**Background**

A city's buildings department looks after the floors of market halls, exhibition halls and libraries. Night staff are hard to find, and part of the cleaning falls in opening hours. The department will tender for commercial floor scrubber robots that scrub, dry and dust-mop by themselves and go back to docks that are already installed. It wants a middle-priced machine with low upkeep.

**Goals**

- Scrub at least 1,500 m² an hour at a working speed of 1 m/s, and dust-mop a path at least 600 mm wide.
- Pick up small litter in the same pass.
- Leave no trail of water, in wide turns or on 1:12 ramps.
- Work 4 hours on a charge and carry 40 L of clean water.
- Slow down for people, stop when touched, and hold on a ramp without power.
- Let a cleaner change brushes, empty litter and rinse the dirty-water tank without tools.

**Constraints**

- In travel, at most 750 mm wide, 1,000 mm long and 1,200 mm high; at most 160 kg empty.
- Dock: two charging contacts on the centre line, 334 and 388 mm above the floor, 29 V and 40 A. Water comes in at G1/2, 150 mm left of the centre line, and leaves at G3/4, 150 mm right of it, both 164 mm up and facing forward.
- Stop button and key switch to IEC 60947-5-1, for 22 mm holes.
- Indoor use on wet floors with mild detergent.
- 1,200 machines a year. The maker builds cleaning machines. Tooling has to pay for itself at that volume, and the maker's deburring drum takes nothing longer than 300 mm.

# The design

**What the brief means in numbers**

At 1 m/s, 1,500 m²/h is a net path of 417 mm. I take brushes 488 mm long: 0.488 × 3,600 = 1,757 m²/h, which leaves 15% for overlap. I allow 140 kg empty, and the dock fills 42 L, so 182 kg with water. A 1:12 ramp then pulls back with 182 × 9.81 × 0.083 = 148 N. For strength I put the whole 182 kg on two wheels, 893 N each.

**Wheels first, because they decide the brush**

Two 150 mm drive wheels stand behind the middle, 484 mm apart, with one castor 416 mm ahead. Four driven wheels would scrape in every turn and fill the space that the brushes need.

The castor's wheel sweeps 68 mm behind its swivel, which leaves 273 mm of floor ahead of the drive tyres. Two disc brushes would need about 250 mm of that, with some 20 mm left for skirts and gaps, and discs push litter aside. Two counter-rotating rollers, 80 mm across and 84 mm apart, fit a hood 176 mm long and throw litter into a tray behind them.

The motors sit in the wheel hubs. An in-line geared motor of this power is about 130 mm long and would end almost against the squeegee's arm. Rated torque is 10 N m a wheel, so 2 × 10 / 0.075 = 267 N. The ramp takes 148 N, and 119 N is left for rolling, blades and mop. Spring-applied brakes of 12 N m hold 320 N without power.

The hollow axle is 42CrMo4. At the edge of its clamping sleeve it carries 893 N × 64.5 mm = 58 N m, or 76 MPa. It turns in nothing: the hub runs round it on sealed 6004 and 6002 bearings.

**Pressing the brushes evenly**

Four link arms keep the deck level while a self-locking 500 N actuator lifts it 45 mm. Two springs sit between actuator and deck. With the deck's weight, estimated at 170 N, they give about 200 to 305 N on the floor over 10 mm of float. A rigid link would pass every bump to the actuator.

Each roller has its own 150 W gear motor and a 20:24 belt: 700 × 20/24 = 583 rpm and about 2.1 N m. That is 52 N at the bristles, enough for a friction coefficient of 0.34 at full pressure.

**Getting the water back**

The rear blade is curved and 670 mm wide, 91 mm beyond the rollers on each side. It swings 20° each way. Its pivot is 70 mm behind the axle and the blade 226 mm behind the pivot, so in a turn of 1 m radius it needs atan(0.07/1) + asin(0.226/1) = 17° to stand square to its path. It also rocks 3°, so both ends touch the floor.

A second actuator lifts the arm by a pin in a slot. With the pin 12 mm down the slot, the blade lies on the floor by its own weight, and can sink about 24 mm (12 × 356/172, less a little for the arm's tilt) and rise about 36 mm. The beam is gravity die-cast A356, which gives the curved suction chamber and hose stub in one piece. The blades are die-cut natural rubber.

**Tanks and battery**

The clean tank stands below, with the recovery tank stepped into its top. Both are rotomoulded HDPE with 7 mm walls; blow-mould tooling would be hard to recover at 1,200 a year. Steps, side ribs and a steel brace stiffen the recovery tank against the fan's 14 kPa; how far its walls creep inward under that has to be worked out.

The mean draw is estimated at 575 W with the fan at half power, without the lights' 8 W. A 2,560 Wh lithium iron phosphate pack with a tenth in reserve gives 2,304/575 = 4.0 h, at 21 kg. Lead-acid at some 35 Wh/kg would weigh 73 kg and take the machine past 160 kg.

**People, obstacles and the dock**

The lidar watches 0.9 m ahead and limits the speed to 0.08 m/s when anything enters its plane, about 0.88 m above the floor. Lower things are left to the cameras and the low sensors, which report to the computer and not to the safety relay. From 1 m/s the brakes need 182/(2 × 320) = 0.28 m on the level and 182/(2 × 172) = 0.53 m down a 1:12 ramp, plus reaction, if the tyres grip the wet floor.

The bumper slides 12 mm on two profile rails and trips two inductive switches after 2.5 mm, at 28 N. At the end of its stroke it lands on stops on the frame, so a blow misses the mop's lift. A contact ribbon feels side touches.

The charging contacts sit on the nose with a steel bracket behind them, and the water couplings hang under the base with funnels. One forward move joins all four, if the docks' spouts reach the funnels.

**Frame and skin at 1,200 a year**

Three laser-cut S235 plates, 4.76 mm thick, are joined by 25 × 2.5 mm square tube, welded and powder coated. Tabs bent from the plates carry the panels. Small plates are tumbled; those over 300 mm that hands meet are brushed. The squeegee's plates, the blades' bands, the roller shafts and the tray's cradle are stainless 304.

The skin is injection-moulded ABS, about 3 mm thick. Each panel leaves its mould in one direction, and its studs snap into rubber grommets that give 1.2 mm each way for the scatter of welding and moulding. Of the panels on the frame, only the back cover is screwed on, as it shuts in the battery.

**Leads and hoses**

One metal box behind the nose holds computer, drivers, relays and fuses, with a socket for each lead. The wheel motors' cables run through the axles. Leads to the deck and lifts hang in free loops. The 38 mm suction hose hangs in a bow so that the squeegee can sink and swing.

**Building and looking after it**

Weld and coat the frame, then fit sensors, dock valves and bumper carriage. The deck is built aside and pinned to its links. Battery, squeegee arm, castor and wheels follow, then electronics, tanks, fan, lid and panels. Bumper, mop, squeegee and tray come last.

A brush slides out sideways after two thumb screws and one knob. The tray lifts off a peg and draws out. Two knobs free the squeegee, and two open the tank's hatch.

**Check against the brief**

The model that follows doesn't have the low safety lidars, the soft contact edges, the longer deck float, the lower squeegee setting and the smaller draw or larger pack asked for here; all must be in it before release.

- Scrubbing rate: met while it scrubs, 1,757 m²/h against 1,500, with up to 71 mm of overlap; turns and trips to the dock come off that. Mopping width: met, 670 mm against 600.
- Litter: to be tested.
- No water trail: to be tested. The swing suits turns down to about 0.9 m radius; tighter ones may leave water. At a ramp's crest the blade must sink about 24 mm, which is all that its slot allows, so its actuator must be set 2 mm lower, to its full stroke, for about 4 mm more. At a ramp's foot the floor falls up to 8 mm away from the rear brush, and the deck can follow by about 5 at middle pressure, so that brush loses contact briefly. At a crest the floor rises as far, so the deck meets its rubber buffer and the brushes take some weight off the wheels. The deck's float must grow from 10 to over 16 mm, on softer springs, before release.
- Four hours: narrowly missed on paper. With the lights and the fan at half power it is 2,304/583 = 3.95 h, with no margin beyond the reserve; 3.1 h at full power. It needs less draw or a pack of over 583 × 4/0.9 = 2,590 Wh, to be sized from measured draws.
- 40 L: met, as the level switch stops the dock's filling at about 42 L. With the steps between the tanks 20 mm lower it would stop at about 39 L; the 20 mm hold 3.74 × 3.86 × 0.2 = 2.9 L, enough even if a moulding shrinks 1% too far and loses 1.3 L. The recovery tank holds only about 29 L, so it can call for the dock first. At its full 2 L/min the pump empties the clean tank in 21 minutes, so long shifts depend on the dock.
- Slowing for people: to be tested for those who reach the lidar's plane, missed for anyone lower. Stopping on touch: to be tested for the bumper at 0.08 m/s, missed otherwise. After the trip 9.5 mm of its stroke are left. From 0.15 m/s the brakes would need 12 mm on a 1:12 descent, and the bumper would reach its stops. From 0.08 m/s, which costs some time near people, they need 182 × 0.08²/(2 × 172) = 3.4 mm there, which leaves 76 ms for reaction if the motors hold the speed until the brakes bite. A low obstacle that the sensors miss is met at full speed, and then the bumper's stroke is far too short. Safety lidars must replace the two low corner sensors, less than 200 mm above the floor so that they see someone lying there, with the same field and limit, on a relay with more inputs, as all six are taken; their view past chin and bumper, their draw and their price have to be worked out. Touches above the bumper or at the rear are not felt either. Soft contact edges on the nose, clear of the dock, and across the rear, out past the squeegee, must stop it too; how deep they must be, within 1,000 mm of length, has to be worked out.
- Holding on a ramp: met by the brakes, 320 N against 148 N; not shown for the tyres, whose grip on a wet ramp has to be worked out from the drive wheels' load and a measured friction.
- Care without tools: met for brushes, litter and tank. New squeegee blades need a hexagon key.
- Size: met without the contact edges, 676 × 907 × 1,062 mm against 750 × 1,000 × 1,200 with the squeegee down, and about 918 long with it raised. Raised and fully swung, it makes the machine about 707 wide and 985 long.
- Mass: met, 140 kg estimated against 160, before the low lidars and contact edges.
- Dock: heights and sides met, contacts at 334 and 388 mm, G1/2 150 mm left and G3/4 150 mm right at 164 mm; the 40 A pass a 50 A fuse and relay. The funnels' mouths lie 89 mm behind the contacts' faces, and the buyer has yet to say whether the docks' spouts reach that far.
- 22 mm controls: met for the holes, 22.5 mm; the makers' certificates to IEC 60947-5-1 are still needed.
- Wet use: sealed bearings and coated or stainless steel; life to be tested.
- Price, tooling and upkeep: not costed; quotes for parts and moulds, spread over 1,200 machines a year, and the wearing parts' lives are needed first.

design.py (build123d, millimetres) builds the pieces and their assembly, and ends with product, the parts list, where each made piece names the folder of its shop programs. Its other words: bodies: what moves as one, the first standing still; joins: how the copies of a body hold; joints: a tree, each at 0 in the pose drawn; stops: copies that meet at the end of a range; loops: pins that close a linkage; couples: gears, screws, belts and cables; rolls: how it runs on the floor; springs: their two ends; cables: drawn only; order: each copy with the way it comes from, and how far; show: about six seconds of the product at work; along: threaded on before the wire is fixed; carries: the load of its use; yearly: how many are made in a year; spec: the ratings, loads, sizes and flows of such a product; drives: what moves each axis; tools: tool points with their payload. Part 1 of 5:

FILE: design.py
"""Autonomous floor scrubber-dryer. The nose points to -y, +x is its left, and the origin lies on the floor between the drive wheels."""

import math
from collections import Counter, defaultdict
from functools import cache

from build123d import *


X, Y, Z = Vector(1, 0, 0), Vector(0, 1, 0), Vector(0, 0, 1)
SIDES = (1, -1)  # left, right
UP = (Align.CENTER, Align.CENTER, Align.MIN)
DOWN = (Align.CENTER, Align.CENTER, Align.MAX)
THIN, SHEET, PLATE, HEAVY = 1.52, 3.04, 4.76, 7.94  # stock: 16 and 11 gauge, 3/16 and 5/16 inch
CLEAR = {3: 3.4, 4: 4.5, 5: 5.5, 6: 6.6, 8: 9, 10: 11}  # clearance holes
SEAT_GRIP = 0.01  # on the radius, of a pressed bearing
PIN_HOLE = {5: 5.2, 6: 6.2, 8: 8.2}  # close holes for shoulder screws
PITCH = {3: 0.5, 4: 0.7, 5: 0.8, 6: 1, 8: 1.25, 10: 1.5}


# ---------------------------------------------------------------- modelling aids


def turned(way, degrees, about):
    return Vector(way).rotate(Axis((0, 0, 0), about), degrees)


def flip(p):
    """The same point or direction on the right side."""
    return Vector(-Vector(p).X, Vector(p).Y, Vector(p).Z)


def sided(p, side):
    return Vector(p) if side > 0 else flip(p)


def seat(at, way, across=None):
    """A place whose z points along way: for a screw, from the work to its head."""
    return Plane(Vector(at), x_dir=across, z_dir=Vector(way)).location


def axis_of(place):
    return Plane(place).z_dir


def rod(at, way, d, length, d2=None):
    """A round body from a point along a direction; with d2 a cone."""
    base = Plane(Vector(at), z_dir=Vector(way))
    return Solid.make_cone(d / 2, d2 / 2, length, base) if d2 else Solid.make_cylinder(d / 2, length, base)


def block(x0, x1, y0, y1, z0, z1):
    return Solid.make_box(abs(x1 - x0), abs(y1 - y0), abs(z1 - z0), Plane((min(x0, x1), min(y0, y1), min(z0, z1))))


def outline(plane, corners, r=0, grow=0):
    """A flat face through corners (u, v) or (u, v, radius); r rounds those without a radius of their own."""
    points = [Vector(c[0], c[1]) for c in corners]
    clockwise = sum(a.cross(b).Z for a, b in zip(points, [*points[1:], points[0]])) < 0
    face = Face(Wire.make_polygon(points[::-1] if clockwise else points))
    for c in corners:
        if radius := c[2] if len(c) > 2 else r:
            face = face.fillet_2d(radius, [face.vertices().sort_by_distance((c[0], c[1], 0))[0]])
    if grow:
        face = Face(face.outer_wire().offset_2d(grow, kind=Kind.INTERSECTION))
    return plane * (face if face.normal_at().Z > 0 else -face)


def prism(plane, corners, length, r=0, grow=0):
    return Solid.extrude(outline(plane, corners, r, grow), plane.z_dir * length)


def both(half):
    """A symmetric outline from its left half."""
    return [*half, *((-c[0], *c[1:]) for c in reversed(half) if c[0])]


def bent(plane, points, t, width, inside=None):
    """A bent sheet: points follow one face, the metal lies to their left, and inside radii are one thickness unless given."""
    p, inside = [Vector(*q) for q in points], inside or t
    ways = [(b - a).normalized() for a, b in zip(p, p[1:])]
    pairs = list(zip([ways[0], *ways], [*ways, ways[-1]]))
    far = [q + Z.cross(a + b) * (t / (1 + a.dot(b))) for q, (a, b) in zip(p, pairs)]
    radii = [(0, 0) if a == b else (inside + t, inside) if a.cross(b).Z > 0 else (inside, inside + t) for a, b in pairs]
    corners = [(q.X, q.Y, r[0]) for q, r in zip(p, radii)] + [(q.X, q.Y, r[1]) for q, r in zip(far, radii)][::-1]
    return prism(plane, corners, width)


def revolved(profile, plane=Plane.XY):
    """A turned body about the plane's z, from corners (radius, z)."""
    return plane * Solid.revolve(outline(Plane.XZ, profile), 360, Axis.Z)


def facet(a, b, c, inside=(0, -200, 600)):
    """The plane through three points, facing away from inside."""
    normal = (Vector(b) - a).cross(Vector(c) - a).normalized()
    return Plane(Vector(a), z_dir=normal if normal.dot(Vector(a) - inside) > 0 else -normal)


def on(plane, x=None, y=None, z=None):
    """The point of a plane that has the two given coordinates."""
    way = X if x is None else Y if y is None else Z
    start = Vector(x or 0, y or 0, z or 0)
    return start + way * ((plane.origin - start).dot(plane.z_dir) / way.dot(plane.z_dir))


def hull(planes, wall=0):
    """The symmetric body behind all planes; with wall, the room inside it."""
    body = block(-450, 450, -800, 400, -100, 1200)
    for plane in planes:
        twin = Plane(flip(plane.origin), z_dir=flip(plane.z_dir))
        for cut in (plane, twin) if abs(plane.z_dir.X) > 1e-6 else (plane,):
            body = body.split(cut.offset(-wall), Keep.BOTTOM)
    return body


def rounded_crease(a, b, r, wall=0):
    """The body behind two planes, which blend into each other with radius r."""
    crease = a.intersect(b)
    section = Plane(crease.position + crease.direction * ((a.origin - crease.position).dot(crease.direction) - 900),
        x_dir=(a.z_dir + b.z_dir).normalized(), z_dir=crease.direction)
    drop = 900 * math.tan(math.radians(a.z_dir.get_angle(b.z_dir) / 2))
    return prism(section, [(0, 0, r), (-drop, 900), (-1200, 900), (-1200, -900), (-drop, -900)], 1800, grow=-wall)


def blended(body, r, inside):
    """The body with its creases rounded, of those whose middles lie inside a box."""
    beside = defaultdict(list)
    for face in body.faces():
        for edge in face.edges():
            beside[edge].append(face.normal_at(edge @ 0.5))
    return body.solid().fillet(r, [edge for edge, (a, b) in beside.items() if a.get_angle(b) > 12 and inside.is_inside(edge @ 0.5)])


def rooted(wall, feature, r):
    """A wall with a feature that stands on it, and a radius round the feature's root."""
    body = (wall + feature).solid()
    return body.fillet(r, new_edges(wall, feature, combined=body))


def patch(corners):
    """A flat facet, or the twisted face between four corners."""
    if len(corners) == 4 and abs(facet(*corners[:3]).to_local_coords(corners[3]).Z) > 0.01:
        return Face.make_surface_from_curves(Edge.make_line(corners[0], corners[1]), Edge.make_line(corners[3], corners[2]))
    return Face(Wire.make_polygon(corners))


def rim_of(facets):
    """The edges that only one facet has."""
    edges = [(a, b) for f in facets for a, b in zip(f, [*f[1:], f[0]])]
    key = lambda edge: frozenset(tuple(round(v, 3) for v in p) for p in edge)
    count = Counter(map(key, edges))
    return [edge for edge in edges if count[key(edge)] == 1]


def slab(facets, pull, start, end):
    """What lies from start to end behind the facets, measured against the pull."""
    faces = [patch([p - pull * depth for p in f]) for f in facets for depth in (start, end)]
    faces += [patch([a - pull * start, b - pull * start, b - pull * end, a - pull * end]) for a, b in rim_of(facets)]
    return Solid(Shell(faces)).fix()


def oval(place, length, width, depth, taper=0):
    """A body with round ends, from a place along its z; taper narrows it by that many degrees."""
    def section(z):
        half, r = (length - width) / 2, width / 2 - z * math.tan(math.radians(taper))
        arcs = [Edge.make_three_point_arc((s * half, -s * r, z), (s * (half + r), 0, z), (s * half, s * r, z)) for s in SIDES]
        return Wire([*arcs, *(Edge.make_line((half, s * r, z), (-half, s * r, z)) for s in SIDES)])

    body = Solid.extrude_taper(Face(section(0)), Z * depth, taper) if taper else Solid.extrude(Face(section(0)), Z * depth)
    return place * body


def holes(places, d, depth, start=0):
    """Round holes that run from each place against its z."""
    return [place * Solid.make_cylinder(d / 2, depth, Plane((0, 0, -start), z_dir=-Z)) for place in places]


def tapped(places, d, depth, start=0):
    """The product's list of tapped holes at those places."""
    return [{"male": False, "d": d, "pitch": PITCH[d], "from": p.position - axis_of(p) * start, "to": p.position - axis_of(p) * (start + depth)}
        for p in places]


def mirrored(piece):
    with BuildPart() as twin:
        add(piece)
        mirror(about=Plane.YZ, mode=Mode.REPLACE)
    return twin.part


# ---------------------------------------------------------------- shell

WALL, GAP = 3, 0.4  # mouldings, and half a seam between two of them
ROOT_R = WALL / 2  # in the inside corners between a moulding's walls
SEAM_Z, BELT_Z, SILL_Z, NOSE_Y = 853, 286, 178, -582
FORWARD = -Y  # the front panels leave their moulds this way, the side panels along x

# Corners of the facets, left side. The panels' creases are sharp
VEE_TOP, WAIST = Vector(156, -510, SEAM_Z), Vector(56, NOSE_Y, 411)
NOSE_TIP, CHIN_TOP, CHIN_LOW = Vector(128, NOSE_Y, 305), Vector(85, NOSE_Y, 285), Vector(62, -577, 186)
PEAK, SHOULDER, HIP = Vector(213, -495, 816), Vector(269, -448, SEAM_Z), Vector(333, -429, BELT_Z)
SILL, HAUNCH = Vector(301, -426, SILL_Z), Vector(321, 170, BELT_Z)
VEE, BROW = facet(VEE_TOP, WAIST, flip(WAIST)), facet(VEE_TOP, WAIST, PEAK)
CORNER, FLANK, TUCK = facet(PEAK, SHOULDER, HIP), facet(SHOULDER, HIP, HAUNCH), facet(HIP, SILL, HAUNCH)
BROW_TOP, JOWL = on(BROW, x=170, z=SEAM_Z), on(CORNER, x=310, z=BELT_Z)
JOWL_LOW = on(facet(JOWL, HIP, SILL), x=273, z=SILL_Z)
CHIN_OUT, CHIN_MID, CHIN_SILL = Vector(263, -484, 256), Vector(194, -521, 202), Vector(156, -543, 181)
INSERT_TOP, INSERT_OUT, INSERT_IN = PEAK + (SHOULDER - PEAK) * 0.43, on(CORNER, x=280, z=590), PEAK + (JOWL - PEAK) * 0.39
NOTCH_OUT, NOTCH_IN = on(CORNER, x=305, z=466), PEAK + (JOWL - PEAK) * 0.7
TAIL_BELT, TAIL_TOP, TAIL_SILL = HAUNCH, on(FLANK, y=160, z=866), on(TUCK, y=132, z=168)
BACK_BELT, BACK_TOP = Vector(250, 188, BELT_Z), Vector(215, 168, 866)
BACK_SILL = Vector(235, 150, 168)

CORNER_FACETS = [(PEAK, JOWL, HIP, SHOULDER), (JOWL, JOWL_LOW, SILL, HIP)]
CHEEK_FACETS = [
    (VEE_TOP, WAIST, PEAK, BROW_TOP), (BROW_TOP, PEAK, SHOULDER), (WAIST, NOSE_TIP, JOWL, PEAK), *CORNER_FACETS,
    (NOSE_TIP, CHIN_TOP, CHIN_OUT), (NOSE_TIP, CHIN_OUT, JOWL), (CHIN_TOP, CHIN_MID, CHIN_OUT), (CHIN_TOP, CHIN_LOW, CHIN_MID),
    (CHIN_LOW, CHIN_SILL, CHIN_MID), (CHIN_OUT, JOWL_LOW, JOWL), (CHIN_OUT, CHIN_MID, JOWL_LOW), (CHIN_MID, CHIN_SILL, JOWL_LOW),
]


def across(*half):
    return (*half, *map(flip, reversed(half)))


def with_twins(facets):
    return [*facets, *(tuple(map(flip, f)) for f in facets)]


FRONT_FACETS = [across(VEE_TOP, WAIST), across(WAIST, NOSE_TIP, CHIN_TOP), across(CHIN_TOP, CHIN_LOW), *with_twins(CHEEK_FACETS)]
SIDE_FACETS = [*CORNER_FACETS, (SHOULDER, HIP, TAIL_BELT, TAIL_TOP, on(FLANK, y=-60, z=868)),
    (HIP, SILL, on(TUCK, y=-80, z=155), TAIL_SILL, TAIL_BELT)]
BACK_FACETS = [across(BACK_TOP, BACK_BELT), across(BACK_BELT, BACK_SILL),
    *with_twins([(BACK_TOP, BACK_BELT, TAIL_BELT, TAIL_TOP), (BACK_BELT, BACK_SILL, TAIL_SILL, TAIL_BELT)])]
BAND_NOSE, BAND_CHIN = Vector(141, -527, 881), Vector(152, -506, SEAM_Z + 1)
BAND_KNEE, BAND_FOOT = Vector(258, -435, 883), Vector(265, -443, SEAM_Z + 1)
BAND_RIDGE, BAND_WAIST, BAND_HEEL = Vector(247, -30, 956), Vector(256, -30, 884), Vector(257, -30, 864)
BAND_FACETS = [(BAND_NOSE, BAND_CHIN, BAND_FOOT, BAND_KNEE), (BAND_KNEE, BAND_FOOT, BAND_HEEL, BAND_WAIST), (BAND_KNEE, BAND_WAIST, BAND_RIDGE)]
SKINS = {"front": (FRONT_FACETS, FORWARD, 3.4), "side": (SIDE_FACETS, X, 3.1), "back": (BACK_FACETS, Y, 3.8), "band": (BAND_FACETS, X, 3.3)}


@cache
def skin(name, start=0, end=None):
    facets, pull, thickness = SKINS[name]
    return slab(facets, pull, start, thickness if end is None else end)


def inner_face(name, point):
    """Where the line through point, along the pull, meets the inside of that skin."""
    pull = SKINS[name][1]
    hits = [p for face in skin(name).faces() for p, _ in face.find_intersection_points(Axis(point, pull))]
    return min(hits, key=pull.dot)


def window(name, corners, grow=-GAP):
    """The room along the pull inside an outline, which is given by points in space."""
    plane = Plane(SKINS[name][1] * -100, z_dir=SKINS[name][1])
    return prism(plane, [tuple(plane.to_local_coords(Vector(c)))[:2] for c in corners], 800, grow=grow)


# Studs in each panel's bosses snap into rubber grommets in the frame's tabs, so that any panel pulls off from outside.
# The grommets give 1.2 each way, for the scatter of weldment and mouldings, and for heat.
BASE_Z, SHELF_Z, CROWN_Z = 190, 427, 843  # undersides of the plates
TAB_HOLE, BOSS, BOSS_D, PILOT, STUD_COLLAR = 25, 17, 7.6, 3.5, 2
STUD_D, GROMMET_D, GROMMET_FLANGE, GROMMET_LIP = 5, 10, 1.5, 2
BASE_UP, SHELF_UP, CROWN_UP = (z + PLATE + TAB_HOLE for z in (BASE_Z, SHELF_Z, CROWN_Z))
SHELF_DOWN, CROWN_DOWN = SHELF_Z - TAB_HOLE, CROWN_Z - TAB_HOLE
FIXINGS = {  # skin, then (across, height) of each boss on the left side
    "Centre panel": ("front", [(30, SHELF_UP), (118, CROWN_DOWN), (56, 361), (30, 304)]),
    "Chin cover": ("front", [(42, BASE_UP)]),
    "Cheek": ("front", [(120, SHELF_DOWN), (262, SHELF_DOWN), (175, CROWN_DOWN)]),
    "Chin": ("front", [(83, BASE_UP), (254, BASE_UP)]),
    "Side panel": ("side", [(-375, BASE_UP), (-115, BASE_UP), (-340, SHELF_UP), (-115, SHELF_UP), (-340, CROWN_DOWN), (-75, CROWN_DOWN)]),
    "Rear panel": ("side", [(-10, BASE_UP), (65, BASE_UP), (0, SHELF_UP), (25, CROWN_DOWN), (70, CROWN_DOWN)]),
    "Back cover": ("back", [(205, SHELF_UP), (60, CROWN_DOWN)]),
    "Band": ("band", [(-280, CROWN_UP), (-130, CROWN_UP)]),
}


@cache
def boss_ends(panel, sides=(1,)):
    """The places where a panel's bosses meet their tabs; z points into the machine."""
    name, spots = FIXINGS[panel]
    pull = SKINS[name][1]
    walls = [inner_face(name, Vector(0, u, z) if pull == X else Vector(u, 0, z)) for u, z in spots]
    return [seat(sided(pull * round(p.dot(pull) - BOSS) + p - pull * p.dot(pull), s), sided(-pull, s)) for s in sides for p in walls]


def bosses(ends, behind, inside, length=BOSS + 10):
    """Drafted bosses from their ends into the wall, which behind reaches into and inside leaves; their pilot holes are cored down to the wall."""
    cone = lambda end, d, sign: rod(end.position, -axis_of(end), d, length, d + sign * length / 50)
    return [(cone(e, BOSS_D, 1) & behind) - (cone(e, PILOT, -1) & inside) for e in ends]


def panel_bosses(panel, sides=(1,)):
    name = FIXINGS[panel][0]
    return bosses([end * Pos(0, 0, -STUD_COLLAR - GROMMET_FLANGE) for end in boss_ends(panel, sides)], skin(name, 1.5, 80), skin(name, 2, 90))


CONTACT_Z, CONTACT_L, CONTACT_W, STUD_X = (388, 334), 92, 28, 28
STUDS = [seat((s * STUD_X, NOSE_Y, z), Y, X) for z in CONTACT_Z for s in SIDES]
LENS_T, LED_SLOT = 2, 3
NOSE_EDGE = (NOSE_TIP - WAIST).normalized()
SHORT_LENS = Plane(WAIST + NOSE_EDGE * 19, x_dir=NOSE_EDGE, z_dir=FORWARD)
SHORT_SHAPE = [(0, -0.5), (88, -0.5), (80, -11), (1, -11)]
VEE_EDGE = (VEE_TOP - WAIST).normalized()
LONG_LENS = Plane(WAIST + VEE_EDGE * 29, x_dir=VEE_EDGE, z_dir=BROW.z_dir)
LONG_SHAPE = [(0, -0.6), (334, -0.6), (330, -8), (250, -8), (244, -12), (6, -12)]
SHORT_SLOT, LONG_SLOT = (10, 74, -6), (14, 322, -5)  # from, to, middle line
POD_SEAT = Plane(on(VEE, x=0, z=800), x_dir=X, z_dir=VEE.z_dir)
POD_SCREWS = [POD_SEAT.location * seat((s * 70, 30, 0), -Z) for s in SIDES]
POD_OPENING = both([(52, 36), (52, -10), (44, -52)])


def light_slot(plane, slot):
    """The corners of the slot behind a light strip."""
    return [plane.from_local_coords((u, slot[2] + v * LED_SLOT / 2, 0)) for u, v in ((slot[0], 1), (slot[1], 1), (slot[1], -1), (slot[0], -1))]


def make_centre_panel():
    with BuildPart() as panel:
        add(skin("front") & window("front", across(VEE_TOP, WAIST, NOSE_TIP, CHIN_TOP)))
        add(panel_bosses("Centre panel", SIDES))
        add(window("front", [POD_SEAT.from_local_coords((*c, 0)) for c in POD_OPENING], 0), mode=Mode.SUBTRACT)
        add([window("front", [sided(c, s) for c in light_slot(SHORT_LENS, SHORT_SLOT)], 0) for s in SIDES], mode=Mode.SUBTRACT)
        add([rod(p.position - Y * 20, Y, 5.5, 40) for p in STUDS + POD_SCREWS], mode=Mode.SUBTRACT)
        add(rod((0, NOSE_Y - 5, CONTACT_Z[0]), Y, 12.4, 15), mode=Mode.SUBTRACT)  # dock sensor
    return panel.part


def make_chin_cover():
    with BuildPart() as cover:
        add(skin("front") & window("front", across(CHIN_TOP, CHIN_LOW)))
        add(panel_bosses("Chin cover", SIDES))
    return cover.part


SONAR_L, SONAR_W = 48, 26
FRONT_SONAR = seat((163, -570, 336), FORWARD, X)
SIDE_SONAR = seat(on(FLANK, y=-343, z=336), FLANK.z_dir, HAUNCH - HIP)


def sonar_hood(wall=0):
    """The raised seat of a front ultrasonic sensor."""
    hood = oval(FRONT_SONAR * Pos(0, 0, -wall) * Rot(180, 0, 0), SONAR_L + 10 - 2 * wall, SONAR_W + 10 - 2 * wall, 48, -7)
    return hood.fillet(ROOT_R, hood.edges().group_by(Axis.Y)[0]) if wall else hood


def make_left_cheek():
    edge = (VEE_TOP, WAIST, NOSE_TIP, JOWL, NOTCH_IN, NOTCH_OUT, INSERT_OUT, INSERT_IN, PEAK, BROW_TOP)
    with BuildPart() as cheek:
        add(rooted(skin("front") & window("front", edge), sonar_hood() & skin("front", -60, 1.5), ROOT_R))
        add(sonar_hood(WALL), mode=Mode.SUBTRACT)
        add(oval(FRONT_SONAR * Pos(0, 0, -5), SONAR_L + 0.4, SONAR_W + 0.4, 10), mode=Mode.SUBTRACT)
        add(window("front", light_slot(LONG_LENS, LONG_SLOT), 0), mode=Mode.SUBTRACT)
        add(panel_bosses("Cheek"))
    return cheek.part


def make_right_cheek():
    return mirrored(make_left_cheek())


def make_left_corner_insert():
    with BuildPart() as insert:
        add(skin("front", 0, 2.8) & window("front", (BROW_TOP, PEAK, INSERT_IN, INSERT_OUT, INSERT_TOP, SHOULDER), GAP - 0.05))
    return insert.part


def make_right_corner_insert():
    return mirrored(make_left_corner_insert())


POCKET = [(109, 269, 11), (101, 211, 11), (216, 208, 14), (256, 262, 9)]  # mouth of a corner pocket, in x and z
POCKET_MOUTH = facet((100, -579, 240), (254, -503, 240), (100, -578, 210))
POCKET_BACK = facet((100, -528, 240), (254, -462, 240), (100, -528, 210))
CHIN_CREASE = facet(CHIN_TOP, CHIN_MID, CHIN_TOP + Y)  # the roots' radii are mitred here


def pocket(grow, taper):
    """A drafted body along a corner pocket, from the nose inward."""
    return Solid.extrude_taper(-outline(Plane.XZ.offset(-NOSE_Y), POCKET, grow=grow), Y * 140, taper)


def make_left_chin():
    wall = (skin("front") & window("front", (NOSE_TIP, CHIN_TOP, CHIN_LOW, CHIN_SILL, JOWL_LOW, JOWL))).solid()
    hood = pocket(2.6, -0.7).split(POCKET_MOUTH, Keep.BOTTOM) & skin("front", -60, 1.5)
    throat = pocket(2.8, 0.7).split(POCKET_BACK, Keep.TOP) & skin("front", 1.5, 120)
    brow = wall.edges().sort_by_distance((NOSE_TIP + CHIN_OUT) / 2 + Y * SKINS["front"][2])[0]  # the fold behind the brow
    wall = rooted(wall.fillet(ROOT_R, [brow]), throat, 1)
    with BuildPart() as chin:
        for keep in (Keep.TOP, Keep.BOTTOM):
            add(rooted(wall.split(CHIN_CREASE, keep), hood.split(CHIN_CREASE, keep), ROOT_R))
        add(pocket(0, 0.7), mode=Mode.SUBTRACT)
        add(panel_bosses("Chin"))
    return chin.part


def make_right_chin():
    return mirrored(make_left_chin())


def flank(*corners):
    return [Vector(0, y, z) for y, z in corners]


SIDE_EDGE = flank((-500, SEAM_Z), (SHOULDER.Y, SEAM_Z), (-24, 863), (-12, 849), (-68, BELT_Z), (-78, 194), (SILL.Y, SILL_Z), (-500, SILL_Z))


def make_left_side_panel():
    seam = (SHOULDER + Z * 20, SHOULDER, INSERT_TOP, INSERT_OUT, NOTCH_OUT, NOTCH_IN, JOWL, JOWL_LOW, JOWL_LOW - Z * 20, (0, 0, 150), (0, 0, 880))
    with BuildPart() as panel:
        add(skin("side") & window("side", SIDE_EDGE))
        add(window("front", seam, GAP) & block(0, 400, -600, -400, 0, 900), mode=Mode.SUBTRACT)
        add(oval(seat(SIDE_SONAR.position - X * 10, X, Y), SONAR_L + 0.6, SONAR_W + 0.6, 20), mode=Mode.SUBTRACT)
        add(panel_bosses("Side panel"))
    return panel.part


def make_right_side_panel():
    return mirrored(make_left_side_panel())


REAR_EDGE = flank((6, 836), (TAIL_TOP.Y + 0.4, 838), (TAIL_BELT.Y, BELT_Z), (TAIL_SILL.Y, TAIL_SILL.Z), (-64, 160), (-50, BELT_Z))
RECESS_DEPTH, RECESS_R, HOSE_Y = 35, 4, 74  # at its top the trough just clears the frame's post
RECESS = [(HOSE_Y + u, z) for u, z in both([(28, 782), (36, 774), (36, 696), (23, 688), (23, 640), (31, 636), (31, 243)])]
RECESS_FLOOR = FLANK.offset(-RECESS_DEPTH)


def recess(wall=0):
    """The drain hose's recess; with wall, the trough round it."""
    mouth = outline(Plane.XY, [(-y, z) for y, z in RECESS], RECESS_R, wall)
    body = Plane((HIP.X + 5, 0, 0), x_dir=-Y, z_dir=-X) * Solid.extrude_taper(mouth, Z * 120, 1)
    body = body.split(RECESS_FLOOR.offset(-wall), Keep.TOP).solid()
    return body.fillet(ROOT_R + wall, body.faces().filter_by(RECESS_FLOOR).edges())


def make_right_rear_panel():
    with BuildPart() as panel:
        add(skin("side") & window("side", REAR_EDGE))
        add(panel_bosses("Rear panel"))
        mirror(about=Plane.YZ, mode=Mode.REPLACE)
    return panel.part


def make_left_rear_panel():
    with BuildPart() as panel:
        add(rooted(skin("side") & window("side", REAR_EDGE), recess(WALL) & skin("side", 1.5, 80), ROOT_R))
        add(recess(), mode=Mode.SUBTRACT)
        add(panel_bosses("Rear panel"))
        add([rod(p.position - X * 8, X, d, 16) for p, d in RECESS_HOLES], mode=Mode.SUBTRACT)
    return panel.part


HOSE_CLIP = seat(on(RECESS_FLOOR, y=HOSE_Y, z=660), FLANK.z_dir, HAUNCH - HIP)
HOSE_PORT = seat(on(RECESS_FLOOR, y=HOSE_Y, z=268), X, Y)
RECESS_HOLES = [(HOSE_CLIP, 5.5), (HOSE_PORT, 30)]
SUCTION_AT = Vector(-84, 0, 738)  # port in the back cover
BACK_HOLE = 5  # wide for its M4 screws, as the moulding's shrinkage scatters over their span


def back_screws():
    """The back cover shuts in the battery, so it is screwed on, from outside."""
    return [seat(e.position + Y * (BOSS + 2), Y) for e in boss_ends("Back cover", SIDES)]


def back_counterbores():
    return [rod(p.position, Y, 8.6, 5) for p in back_screws()]


def make_back_cover():
    edge = across(TAIL_TOP - X * 4.5, TAIL_BELT - X * 4.5, TAIL_SILL - X * 4.5)
    with BuildPart() as cover:
        add(skin("back") & window("back", edge))
        add([rod(e.position, Y, 10.4, BOSS + 6, 11) & skin("back", 1.5, 80) for e in boss_ends("Back cover", SIDES)])
        add(back_counterbores() + [rod(p.position, -Y, BACK_HOLE, 30, BACK_HOLE + 0.6) for p in back_screws()], mode=Mode.SUBTRACT)
        add(rod(SUCTION_AT, Y, 46, 250), mode=Mode.SUBTRACT)
        add([oval(seat((s * 140, 0, 560 + 14 * k), Y, X), 110, 6, 250) for s in SIDES for k in range(6)], mode=Mode.SUBTRACT)  # cooling and speaker vents
    return cover.part


ALONG_FLANK = (HAUNCH - HIP).normalized()
SEAM_STRIP = Plane(on(FLANK, y=0, z=BELT_Z) - X * SKINS["side"][2], x_dir=ALONG_FLANK, z_dir=FLANK.z_dir).offset(-LENS_T)


def make_seam_strip():
    """The black strip behind the rear panel's front and upper edges."""
    with BuildPart() as strip:
        extrude(outline(Plane.XY, [(-80, 2), (-36, 2), (18, 545), (152, 545), (152, 579), (-20, 579), (-26, 552)]), LENS_T)
    return strip.part


def make_left_band():
    with BuildPart() as band:
        add(skin("band"))
        add(panel_bosses("Band"))
    return band.part


def make_right_band():
    return mirrored(make_left_band())


def make_long_lens():
    with BuildPart() as lens:
        extrude(outline(Plane.XY, LONG_SHAPE), LENS_T)
    return lens.part


def make_short_lens():
    with BuildPart() as lens:
        extrude(outline(Plane.XY, SHORT_SHAPE), LENS_T)
    return lens.part


def flat_pair(plane, thickness):
    """The places of a flat piece on the left, and turned over on the right."""
    return [plane.location, Plane(flip(plane.origin + plane.z_dir * thickness), x_dir=flip(plane.x_dir), z_dir=-flip(plane.z_dir)).location]


# Camera pod
POD_TOP, POD_TIP = Vector(85, -533, 845), Vector(48, -564, 762)
POD_ROOT, POD_FOOT = on(VEE, x=96, z=848), on(VEE, x=57, z=735)
POD_PLANES = [facet(*corners, inside=(0, -525, 800))
    for corners in ((POD_TOP, POD_TIP, flip(POD_TIP)), (POD_ROOT, POD_TIP, POD_FOOT), (POD_TIP, POD_FOOT, flip(POD_FOOT)))]
POD_PLANES.append(Plane(POD_ROOT, z_dir=turned(POD_SEAT.y_dir, 3, X)))
POD_WALL = 2.5
EYES = [(seat(on(POD_PLANES[0], x=0, z=817), POD_PLANES[0].z_dir, X), 94, 29), (seat(on(POD_PLANES[2], x=0, z=750), POD_PLANES[2].z_dir, X), 74, 18)]


def eye(place, length, width):
    """A camera's opening, drawn along the pod's pull."""
    slant = axis_of(place).dot(VEE.z_dir)
    return oval(seat(place.position - VEE.z_dir * 16, VEE.z_dir, X), length, width * slant, 32, -1)


EYE_SHIFT, EYE_TRIM = 2, (72, 17.4)  # the lower eye runs downhill through the wall


def eye_trim():
    """The lower eye's slanted edges are cut back square to the wall, so that they end in lands."""
    length, width = EYE_TRIM
    return prism(Plane(EYES[1][0] * Pos(0, -EYE_SHIFT, -POD_WALL - 1)), both([(length / 2, width / 2), (length / 2, -width / 2)]), POD_WALL + 2, 6)


def pod_body(wall=0):
    return blended(hull(POD_PLANES, wall).split(POD_SEAT.offset(-5), Keep.TOP), 3.5 - wall, POD_SEAT * block(-150, 150, -150, 150, -4, 80))


def make_camera_pod():
    with BuildPart() as pod:
        add(pod_body().split(POD_SEAT, Keep.TOP))
        add(pod_body(POD_WALL), mode=Mode.SUBTRACT)
        add(bosses(POD_SCREWS, hull(POD_PLANES, 1), hull(POD_PLANES, 2), 35))
        add([*(eye(*e) for e in EYES), eye_trim()], mode=Mode.SUBTRACT)
    return pod.part


PANE_T, LOWER_PANE_SHIFT = 1.5, 3.5  # the lower pane lies centred behind its eye's inner edge


def pane(length, width):
    with BuildPart() as glazing:
        with BuildSketch():
            SlotOverall(length + 6, width + 5)
        extrude(amount=PANE_T)
    return glazing.part


def make_upper_window():
    return pane(*EYES[0][1:])


def make_lower_window():
    return pane(*EYES[1][1:])


# Lid
LID_NOSE, LID_LIP, LID_KNEE = Vector(147, -551, 932), Vector(152, -526, 884), Vector(254, -445, 915)
LID_RIDGE, LID_CREST = Vector(77, -148, 1057), Vector(208, -50, 1061)
LID_EAVE, LID_HEEL, LID_REAR = Vector(241, -30, 1026), Vector(249, -30, 957), -30
LID_WALL, LID_R, LID_TILT = 3.5, 6, 36
LID_PULL = turned(Z, LID_TILT, X)
LID_PLANES = [facet(*corners, inside=(0, -200, 900)) for corners in (
    (LID_NOSE, LID_LIP, flip(LID_LIP)), (LID_NOSE, LID_LIP, LID_KNEE), (LID_NOSE, LID_RIDGE, flip(LID_RIDGE)),
    (LID_RIDGE, LID_CREST, flip(LID_CREST)),
    (LID_KNEE, LID_EAVE, (226, -45, 1050)), (LID_KNEE, LID_EAVE, LID_HEEL))]
LID_SIDE = [(-700, LID_LIP.Z), (BAND_KNEE.Y, LID_LIP.Z), (LID_REAR, LID_HEEL.Z), (LID_REAR, 1057),
    (LID_REAR - 20 * math.tan(math.radians(LID_TILT)), 1077), (-700, 1077)]  # what is kept, in y and z
SLOT = both([(136, LID_LIP.Z - 1), (115, 900)])


@cache
def lid_body(wall=0):
    """The lid's faceted body, with a twisted shoulder on each side."""
    def point(u, v):
        return (LID_NOSE * (1 - u) + LID_KNEE * u) * (1 - v) + (LID_RIDGE * (1 - u) + Vector(226, -45, 1058) * u) * v - Z * (1.08 * wall)

    corners = [point(-0.15, -0.15), point(1.3, -0.15), point(1.3, 1.3), point(-0.15, 1.3)]
    return hull(LID_PLANES, wall).cut(*(Solid.extrude(patch([sided(c, s) for c in corners]), Z * 150) for s in SIDES))


def blended_lid(wall=0):
    return blended(lid_body(wall), LID_R - wall, block(-440, 440, -700, 390, 0, 1190))


def lid_zone():
    return prism(Plane.YZ.offset(-400), LID_SIDE, 800) - prism(Plane.XZ.offset(480), SLOT, 150)


HINGE_X = 150
LID_BOSSES = [seat((s * (HINGE_X - 22), y, z), -LID_PULL) for s in SIDES for y, z in ((-84, 1037), (-218, 1003))]


def make_lid():
    with BuildPart() as lid:
        add(blended_lid() & lid_zone())
        add(blended_lid(LID_WALL), mode=Mode.SUBTRACT)
        add(bosses(LID_BOSSES, lid_body(1.5), lid_body(2), 40))
    return lid.part


# Rear top housing, with a light at each upper corner
CONSOLE_FRONT, CONSOLE_Z, CONSOLE_CREASE = -22, 867, Vector(0, 118, 1012)
CONSOLE_SIDE, CONSOLE_HEM = facet((261, CONSOLE_FRONT, CONSOLE_Z), (243, CONSOLE_FRONT, 1028), (257, 160, CONSOLE_Z)), 882
HEM_FRONT, HEM_REAR = (on(CONSOLE_SIDE, y=y, z=CONSOLE_HEM) for y in (CONSOLE_FRONT, 160))  # an upright facet runs along the side's lower edge
CONSOLE_SIDES = [CONSOLE_SIDE, facet(HEM_FRONT, HEM_REAR, HEM_FRONT - Z)]
CONSOLE_SLOPE = facet((0, 164, CONSOLE_HEM), (9, 164, CONSOLE_HEM), (0, 84, 974), inside=(0, 0, 900))
CONSOLE_LOW = [*CONSOLE_SIDES, CONSOLE_SLOPE, Plane((0, 164, CONSOLE_HEM), z_dir=Y), Plane((0, 0, 1000), z_dir=Z)]
CONSOLE_HEAD = [*CONSOLE_SIDES, *(facet(*corners, inside=(0, 0, 1000)) for corners in (
    ((243, CONSOLE_FRONT, 1028), (226, CONSOLE_FRONT, 1055), (236, 85, 1036)),
    ((226, CONSOLE_FRONT, 1055), (208, CONSOLE_FRONT, 1062), (226, 90, 1043)),
    ((0, CONSOLE_FRONT, 1062), (9, CONSOLE_FRONT, 1062), (0, 90, 1052)), ((0, 95, 1043), (9, 95, 1043), CONSOLE_CREASE),
    (CONSOLE_CREASE, CONSOLE_CREASE + X, (0, 84, 974))))]
CONSOLE_TOP = CONSOLE_HEAD[-3]
LIGHT_X, LIGHT_EDGE = 200, facet((0, 68, 1040), (9, 68, 1040), (0, 104, 997), inside=(0, 0, 1000))
DASH = Plane(on(CONSOLE_SLOPE, x=0, z=928), x_dir=-X, z_dir=CONSOLE_SLOPE.z_dir)  # the controls' face
STOP_AT, KEY_AT, SCREEN_SIZE = DASH.location * Pos(-200, 0), DASH.location * Pos(200, 0), (168, 84)
CONTROL_HOLE = 22.5  # IEC 60947-5-1, 22 mm controls
CONSOLE_BOSSES = [seat((s * (HINGE_X - 25), y, z), -Y) for s in SIDES for y, z in ((145, 877), (96, 1013))]


@cache
def console_body(wall=0):
    low, head = (hull(planes, wall).split(Plane.XZ.offset(60), Keep.BOTTOM) for planes in (CONSOLE_LOW, CONSOLE_HEAD))
    return blended(low + head, 4 - wall, block(-400, 400, -59, 200, 0, 1100))


def console_zone():
    """The lower edge rises toward the front by its draft."""
    return prism(Plane.YZ.offset(-400), [(CONSOLE_FRONT, CONSOLE_Z + 1.5), (170, CONSOLE_Z - 0.6), (170, 1200), (CONSOLE_FRONT, 1200)], 800)


def light_zone(side=1, gap=0):
    return prism(Plane.XY.offset(985), [(side * (x + gap), y) for x, y in ((LIGHT_X + 1.5, 40), (300, 40), (300, 125), (LIGHT_X, 125))],
        115).split(LIGHT_EDGE, Keep.TOP)


def console_moulding():
    corners = [DASH.from_local_coords((u * SCREEN_SIZE[0] / 2, v * SCREEN_SIZE[1] / 2, 0)) for u, v in ((1, 1), (1, -1), (-1, -1), (-1, 1))]
    with BuildPart() as console:
        add(console_body() & console_zone())
        add([console_body(WALL), *map(light_zone, SIDES)], mode=Mode.SUBTRACT)
        add(bosses(CONSOLE_BOSSES, console_body(1.5), console_body(2), 30))
        add(window("back", corners, 0), mode=Mode.SUBTRACT)
    return console.part


def make_console():
    with BuildPart() as console:
        add(console_moulding())
        add(holes([STOP_AT, KEY_AT], CONTROL_HOLE, 10, -2), mode=Mode.SUBTRACT)
    return console.part


def make_left_rear_light():
    with BuildPart() as light:
        add(console_body() & light_zone(gap=2 * GAP))  # a whole seam, which leaves room for the gate's vestige
        add(console_body(WALL), mode=Mode.SUBTRACT)
    return light.part


def make_right_rear_light():
    return mirrored(make_left_rear_light())


# Bumper, which also carries the dust mop
BUMPER_Z, BUMPER_TOP = 40, 128
BUMPER_PLAN = both([(164, -597, 22), (333, -476, 110), (333, -374, 22), (292, -374, 16), (226, -452, 40), (70, -499, 40)])
BUMPER_CORNER, BUMPER_CHIN, BUMPER_PEAK = Vector(162, -596, 62), Vector(74, -596, 96), Vector(150, -568, BUMPER_TOP)
BUMPER_CHEEK, BUMPER_CREST, BUMPER_WING, WING_R = Vector(222, -552, 97), Vector(250, -488, BUMPER_TOP), Vector(270, -476, BUMPER_TOP), 100
*BUMPER_PLANES, WING_FRONT, WING_SIDE = [Plane((0, 0, BUMPER_TOP), z_dir=Z), *(facet(*corners, inside=(100, -480, 40)) for corners in (
    (BUMPER_CHIN, BUMPER_PEAK, flip(BUMPER_CHIN)), (BUMPER_CHIN, BUMPER_CORNER, BUMPER_PEAK), (BUMPER_CORNER, BUMPER_CHEEK, BUMPER_PEAK),
    (BUMPER_PEAK, BUMPER_CHEEK, BUMPER_CREST), (BUMPER_WING, (323, -406, 79), (236, -440, BUMPER_TOP)),
    (BUMPER_CHEEK, BUMPER_CREST, (287, -509, 77)), (BUMPER_WING, (320, -462, 71), (333, -410, 66))))]
BUMPER_BOLTS = [(s * x, y) for s in SIDES for x, y in ((95, -530), (200, -488))]
POST_Y = -522
POST_SCREWS = [seat((s * 9, POST_Y, BUMPER_TOP), -Z) for s in SIDES]
POST_PINS = [seat((0, POST_Y + s * 10, BUMPER_TOP), -Z) for s in SIDES]  # they keep the bumper square to its post


@cache
def bumper_body(wall=0):
    sides = Solid.extrude_taper(outline(Plane.XY.offset(BUMPER_Z - wall), BUMPER_PLAN, grow=-wall), Z * 95, 1)
    wing = rounded_crease(WING_FRONT, WING_SIDE, WING_R, wall)
    body = sides & hull(BUMPER_PLANES, wall) & wing & wing.mirror(Plane.YZ)
    return blended(body, ROOT_R if wall else 2, block(-400, 400, -700, -300, BUMPER_Z + 1, 200))


def make_bumper():
    with BuildPart() as bumper:
        add(bumper_body())
        add(bumper_body(WALL), mode=Mode.SUBTRACT)
        add([rod((x, y, BUMPER_TOP - 5), Z, CLEAR[6], 10) for x, y in BUMPER_BOLTS] + [rod((0, POST_Y, BUMPER_TOP - 5), Z, 32, 10)], mode=Mode.SUBTRACT)
    return bumper.part


# ---------------------------------------------------------------- standard parts


@cache
def make_screw(standard, d, length):
    """ISO 4762 cap, ISO 7380 button, ISO 4017 hexagon or tapping screw; the head bears on z = 0."""
    head, high = {"ISO4762": ({3: 5.5, 4: 7, 5: 8.5, 6: 10, 8: 13}.get(d), d), "ISO7380": (1.9 * d if d < 6 else 1.75 * d, 0.55 * d),
        "ISO4017": (1.6 * d, 0.66 * d), "TAPPING": (1.9 * d, 0.8 * d)}[standard]
    with BuildPart() as screw:
        Cylinder(d / 2, length, align=DOWN)
        if standard == "ISO4017":
            add(hexagon(round(head), 0, high))
        elif standard == "ISO4762":
            Cylinder(head / 2, high, align=UP)
        else:
            add(revolved([(0, 0), (head / 2, 0), (head / 2, 0.3 * high), (0.28 * head, high), (0, high)]))
        if standard != "ISO4017":
            add(prism(Plane.XY.offset(0.45 * high), [tuple(turned(X * 0.38 * d, 60 * k, Z))[:2] for k in range(6)], high), mode=Mode.SUBTRACT)
    return screw.part


def hexagon(across_flats, z0, z1):
    return prism(Plane.XY.offset(z0), [tuple(turned(X * across_flats / math.sqrt(3), 60 * k, Z))[:2] for k in range(6)], z1 - z0)


@cache
def make_nut(d, across_flats, high):
    with BuildPart() as nut:
        add(hexagon(across_flats, 0, high))
        Hole(d / 2)
    return nut.part


NUT_SIZES = {  # across, height, and the height of a nylon insert over it
    "ISO4032": {5: (8, 4.7, 0), 6: (10, 5.2, 0), 8: (13, 6.8, 0)}, "ISO4035": {8: (13, 4, 0)}, "ISO7089": {5: (10, 1, 0), 6: (12, 1.6, 0)},
    "ISO10511": {4: (7, 3.2, 1.8), 5: (8, 4.7, 1.5), 6: (10, 5.2, 1.8), 8: (13, 6.8, 2.4)},
    "DIN928": {5: (9, 4.2, 0), 6: (10, 5, 0), 8: (14, 6.5, 0)},
}


@cache
def make_standard_nut(standard, d):
    """A plain, thin or nylon-insert nut, a square weld nut or a washer, standing on z = 0."""
    across, high, insert = NUT_SIZES[standard][d]
    if standard == "ISO7089":
        return make_ring(d + (0.3 if d < 6 else 0.4), across, high)
    with BuildPart() as nut:
        add(block(-across / 2, across / 2, -across / 2, across / 2, 0, high) if standard == "DIN928" else hexagon(across, 0, high))
        if insert:
            add(rod((0, 0, high), Z, 0.94 * across, insert, 0.8 * across))
        Hole(d / 2)
    return nut.part


@cache
def make_stud(d, length):
    with BuildPart() as stud:
        Cylinder(d / 2, length, align=UP)
    return stud.part


def make_panel_stud():
    """It cuts its thread in a boss, and its head snaps through a grommet."""
    r, grip = STUD_D / 2, GROMMET_FLANGE + PLATE + GROMMET_LIP
    with BuildPart() as stud:
        add(revolved([(0, -STUD_COLLAR - 12), (2.1, -STUD_COLLAR - 12), (2.1, -STUD_COLLAR), (r, -STUD_COLLAR), (r, grip), (r + 0.7, grip + 0.7),
            (1.2, grip + 4), (0, grip + 4)]))
        add(hexagon(9, -STUD_COLLAR, 0))
    return stud.part


def make_panel_grommet():
    bore, r = STUD_D / 2, GROMMET_D / 2
    with BuildPart() as grommet:
        add(revolved([(bore, -GROMMET_FLANGE), (r + 2.5, -GROMMET_FLANGE), (r + 2.5, 0), (r, 0), (r, PLATE), (r + 0.8, PLATE),
            (r - 0.6, PLATE + GROMMET_LIP), (bore, PLATE + GROMMET_LIP)]))
    return grommet.part


@cache
def make_ring(bore, outer, high):
    """A washer, bearing ring, seal or spring, standing on z = 0."""
    with BuildPart() as ring:
        Cylinder(outer / 2, high, align=UP)
        Hole(bore / 2)
    return ring.part


SHOULDER_SCREWS = {6: (5, 9.5, 10, 4.5), 8: (6, 11, 13, 5.5)}  # thread and its length, head and its height
BUSH_FLANGE, END_PLAY = {8: 15, 16: 24}, 0.6  # the play lies between a flange and a welded or bent neighbour


@cache
def make_shoulder_screw(d, shoulder):
    """ISO 7379; the shoulder, 0.04 under size, ends on z = 0."""
    size, thread, head, high = SHOULDER_SCREWS[d]
    with BuildPart() as screw:
        add(revolved([(0, -thread), (size / 2, -thread), (size / 2, 0), (d / 2 - 0.02, 0), (d / 2 - 0.02, shoulder), (head / 2, shoulder),
            (head / 2, shoulder + high), (0, shoulder + high)]))
        add(hexagon(d / 2, shoulder + 2.2, shoulder + high), mode=Mode.SUBTRACT)
    return screw.part


@cache
def make_bush(bore, length):
    """A flanged polymer bush with 1 mm walls; the flange lies on z = 0 and the sleeve points to -z."""
    with BuildPart() as bush:
        add(revolved([(bore / 2 + 0.02, -length), (bore / 2 + 1, -length), (bore / 2 + 1, 0), (BUSH_FLANGE[bore] / 2, 0), (BUSH_FLANGE[bore] / 2, 1),
            (bore / 2 + 0.02, 1)]))
    return bush.part


KNOB_BUSH = 14

@cache
def make_knob(thread, stud=0):
    """A star knob DIN 6336, with a stud or a threaded bush; its hub bears on z = 0."""
    across, high, hub = {5: (25, 16, 12), 8: (40, 26, 14)}[thread]
    with BuildPart() as knob:
        Cylinder(hub / 2, high / 2, align=UP)
        with BuildSketch(Plane.XY.offset(high / 2)):
            Circle(across / 2)
            with PolarLocations(0.6 * across, 5):
                Circle(0.2 * across, mode=Mode.SUBTRACT)
        extrude(amount=high / 2)
        if stud:
            Cylinder(thread / 2, stud, align=DOWN)
        else:
            Cylinder(thread / 2, KNOB_BUSH, align=UP, mode=Mode.SUBTRACT)
    return knob.part


@cache
def make_grommet(hole, bore):
    r = hole / 2
    with BuildPart() as grommet:
        add(revolved([(bore / 2, 2), (r + 2.5, 2), (r + 2.5, 0), (r, 0), (r, -PLATE), (r + 0.8, -PLATE), (r - 1, -PLATE - 3), (bore / 2, -PLATE - 3)]))
    return grommet.part


def flange(place, width, height, t, back=12, inside=None):
    """A flange bent up by 90 degrees. The place lies on the sheet's underside, in the flange's outer face; x points outward and z up."""
    return place * bent(Plane.XZ.offset(-width / 2), [(-back, 0), (0, 0), (0, height)], t, width, inside)


def add_tabs(z):
    """Gives the plate whose underside is at z a tab for each boss near it, between two reliefs."""
    for panel in FIXINGS:
        for end in boss_ends(panel, SIDES):
            if abs(end.position.Z - z) < 2 * TAB_HOLE:
                way = Z if end.position.Z > z else -Z
                root = seat((end.position.X, end.position.Y, z + PLATE * (way == -Z)), way, -axis_of(end))
                add(root * prism(Plane.XY, [(-3 * PLATE, -15, 2), (-3 * PLATE, 15, 2), (40, 15), (40, -15)], PLATE), mode=Mode.SUBTRACT)
                add(flange(root, 20, PLATE + TAB_HOLE + 10, PLATE, 45) - holes([end], 4 if panel == "Back cover" else GROMMET_D, 10, -6)[0])


def under(spots, z):
    return [seat((x, y, z), -Z) for x, y in spots]


def over(spots, z):
    return [seat((x, y, z), Z) for x, y in spots]


def grid(x, y, dx, dy):
    return [(x + u * dx / 2, y + v * dy / 2) for u in (SIDES if dx else (0,)) for v in (SIDES if dy else (0,))]


# ---------------------------------------------------------------- welded frame

TUBE, TUBE_WALL = 25, 2.5
LIGHT_TUBE, LIGHT_WALL = 15, 1.5  # stainless: spray bar and tank brace
BASE_TOP, SHELF_TOP, CROWN_TOP = (z + PLATE for z in (BASE_Z, SHELF_Z, CROWN_Z))
POST_X, POST_YS, RAIL_X, RAIL_YS, CROSS_Y = 215, (-395, 108), 97, (-475, 125), -160
POSTS = [(s * POST_X, y) for s in SIDES for y in POST_YS]
TANK_X, TANK_YS = 200, (-372, 90)
BATTERY_SIZE, BATTERY_Y = (350, 184, 188), -34  # it slides out to the rear, under the lugs
BATTERY_SOCKET = Vector(72, BATTERY_Y - BATTERY_SIZE[1] / 2 - 16, 340)
BATTERY_BOLTS = over(grid(0, BATTERY_Y, 280, BATTERY_SIZE[1] + 22), BASE_TOP + 3)
CASTOR_Y, CASTOR_H, CASTOR_D, TRAIL = -416, 108, 80, 28
CASTOR_BOLTS = under(grid(0, CASTOR_Y, 80, 60), CASTOR_H - 3)
LINK_Y, LINK_X = -381, 45  # the links' fixed pivots, and the outer faces that they bear on
LINK_BOLTS = over(grid(0, LINK_Y, 36, 28), BASE_TOP + PLATE)
SLIDE_X, SLIDE_Y = 50, -501  # the middle of the bumper's two profile rails
GUIDE_BOLTS = under(grid(0, SLIDE_Y, 2 * SLIDE_X, 40), BASE_Z)
EXHAUST_AT, EDGE_LEAD_AT, FILL_AT = (58, 101), (0, -426), (244, -230)  # where the fan's duct and the edge switch's lead pass the base, and the fill hose the shelf
LARGE_GROMMETS = over([*grid(0, -78, 398, 0), EXHAUST_AT], BASE_TOP)
CROWN_GROMMETS, EDGE_GROMMET = over(grid(0, -420, 176, 0), CROWN_TOP), over([EDGE_LEAD_AT], BASE_TOP)
HOSE_GROMMET, HOSE_HOLE = over([FILL_AT], SHELF_TOP), 24
SHELF_REAR, SHELF_BAY_R = 120, 16  # the shelf's rear strip carries the squeegee's actuator, and the hoses pass in two bays behind it
# The dock's floating spouts reach in between bumper and chin, while its contacts meet the nose
DOCK_DROP, DOCK_TAIL = 26, 56  # a coupling's axis under the base; the valve's hose tail behind its port
DOCK_PORTS = [seat((s * 150, -456, BASE_Z - DOCK_DROP), FORWARD, X) for s in SIDES]  # fill, drain; y points up
DOCK_SEATS = [seat((0, DOCK_DROP + PLATE, z), Y) for z in (-DOCK_TAIL - 27, -DOCK_TAIL + 27)]
DOCK_TAILS = [port * seat((0, DOCK_DROP + 30, -DOCK_TAIL), Y) for port in DOCK_PORTS]
NOSE_BOLTS = under(grid(0, -524, 88, 0), SHELF_Z - PLATE)
CORNER_SENSORS = [Pos(s * 178, -456, BASE_TOP) * Rot(0, 0, s * 23) for s in SIDES]
CORNER_SEATS = under(grid(0, 0, 70, 0), 0)
# x, y, width, length, drop of the hose tails
WATER_UNITS = {"Water valve": (160, -440, 50, 44, 60), "Filter": (-160, -270, 50, 60, 60), "Pump": (160, -270, 60, 130, 60)}
WATER_SEATS = {name: under(grid(x, y, 0, long + 16), SHELF_Z - 3) for name, (x, y, wide, long, _) in WATER_UNITS.items()}
BOX_Y, BOX_X = -384, 170
BOX_BOLTS = under(grid(0, BOX_Y - 22, 150, 0), SHELF_Z)
LIDAR_Y, BAFFLE_Y = -438, -380
LIDAR_SCREWS = under(grid(0, LIDAR_Y, 44, 44), CROWN_Z)
BAFFLE_T = 1.9
BAFFLE_SCREWS = over(grid(0, BAFFLE_Y - 16, 240, 0), CROWN_TOP + BAFFLE_T)
SPY_SCREWS = under(grid(0, -462, 176, 0), CROWN_Z)
CAMERA_BOLTS = over(grid(0, -474, 70, 0), CROWN_TOP)
BAR_YS = (-356, 60)
BAR_SCREWS = over([(s * 217, y) for y in BAR_YS for s in SIDES], CROWN_TOP + SHEET)
FOOT_Y, FOOT_L = 122, 56  # a hinge post's foot
HINGE_BOLTS = under(grid(0, FOOT_Y, 2 * (HINGE_X - 12), 38), CROWN_Z)


def make_base_plate():
    edge = both([(20, -490), (20, -546), (100, -540), (116, -516), (150, -504), (240, -446), (274, -432), (274, -350), (112, -350, 16),
        (112, -150, 16), (272, -150), (268, 95), (235, 128), (30, 128), (30, 84)])
    with BuildPart() as plate:
        add(prism(Plane.XY.offset(BASE_Z), edge, PLATE))
        add_tabs(BASE_Z)
        add(prism(Plane.XY.offset(BASE_Z), both([(66, -355), (66, -145)]), PLATE, 8), mode=Mode.SUBTRACT)  # deck tower
        add(holes(LARGE_GROMMETS + over(grid(0, 40, 380, 0), BASE_TOP), 40, PLATE), mode=Mode.SUBTRACT)  # wheel cables, exhaust, drains
        add(holes(EDGE_GROMMET, 20, PLATE) + holes(DOCK_TAILS, 30, 40), mode=Mode.SUBTRACT)
        add(holes([port * p for port in DOCK_PORTS for p in DOCK_SEATS], CLEAR[4], PLATE), mode=Mode.SUBTRACT)
        add(holes(BATTERY_BOLTS + LINK_BOLTS, CLEAR[6], 20) + holes(GUIDE_BOLTS, CLEAR[4], 5), mode=Mode.SUBTRACT)
        add(holes([c * p for c in CORNER_SENSORS for p in CORNER_SEATS], CLEAR[4], 10, -5), mode=Mode.SUBTRACT)
    return plate.part


def make_shelf():
    edge = both([(55, -544), (135, -524), (245, -448), (282, -428), (276, 18), (252, 22), (252, 150), (188, 150), (188, SHELF_REAR, SHELF_BAY_R),
        (30, SHELF_REAR, SHELF_BAY_R), (30, 138)])
    with BuildPart() as plate:
        add(prism(Plane.XY.offset(SHELF_Z), edge, PLATE))
        add_tabs(SHELF_Z)
        add(prism(Plane.XY.offset(SHELF_Z), both([(186, -146), (186, 74)]), PLATE, 8), mode=Mode.SUBTRACT)  # the tank's sump sits in it
        add(prism(Plane.XY.offset(SHELF_Z), both([(125, -492), (125, -436)]), PLATE, 12), mode=Mode.SUBTRACT)  # looms
        add([prism(Plane.XY.offset(SHELF_Z), [(x + u, y + v) for u, v in both([(12.7, -12.7), (12.7, 12.7)])], PLATE) for x, y in POSTS],
            mode=Mode.SUBTRACT)
        add(holes(sum(WATER_SEATS.values(), []), 4, 10) + holes(BOX_BOLTS, CLEAR[5], 5), mode=Mode.SUBTRACT)
        add(holes(NOSE_BOLTS, 5, 10) + holes(HOSE_GROMMET, HOSE_HOLE, PLATE), mode=Mode.SUBTRACT)
    return plate.part


def make_contact_bracket():
    """It backs the nose round the charging contacts, so that the dock presses on the frame."""
    ends = [end for end in boss_ends("Centre panel", SIDES) if end.position.Z < WAIST.Z]
    face, low = ends[0].position.Y, min(end.position.Z for end in ends)
    with BuildPart() as bracket:
        add(flange(seat((0, face, SHELF_Z), -Z, FORWARD), 134, SHELF_Z - low + 11, PLATE, 50))
        add(prism(Plane.XZ.offset(-face - PLATE), both([(45, CONTACT_Z[1] - 18), (45, CONTACT_Z[0] + 18)]), PLATE, 5), mode=Mode.SUBTRACT)
        add(holes(ends, GROMMET_D, 10, -6) + holes(NOSE_BOLTS, CLEAR[6], PLATE), mode=Mode.SUBTRACT)
    return bracket.part
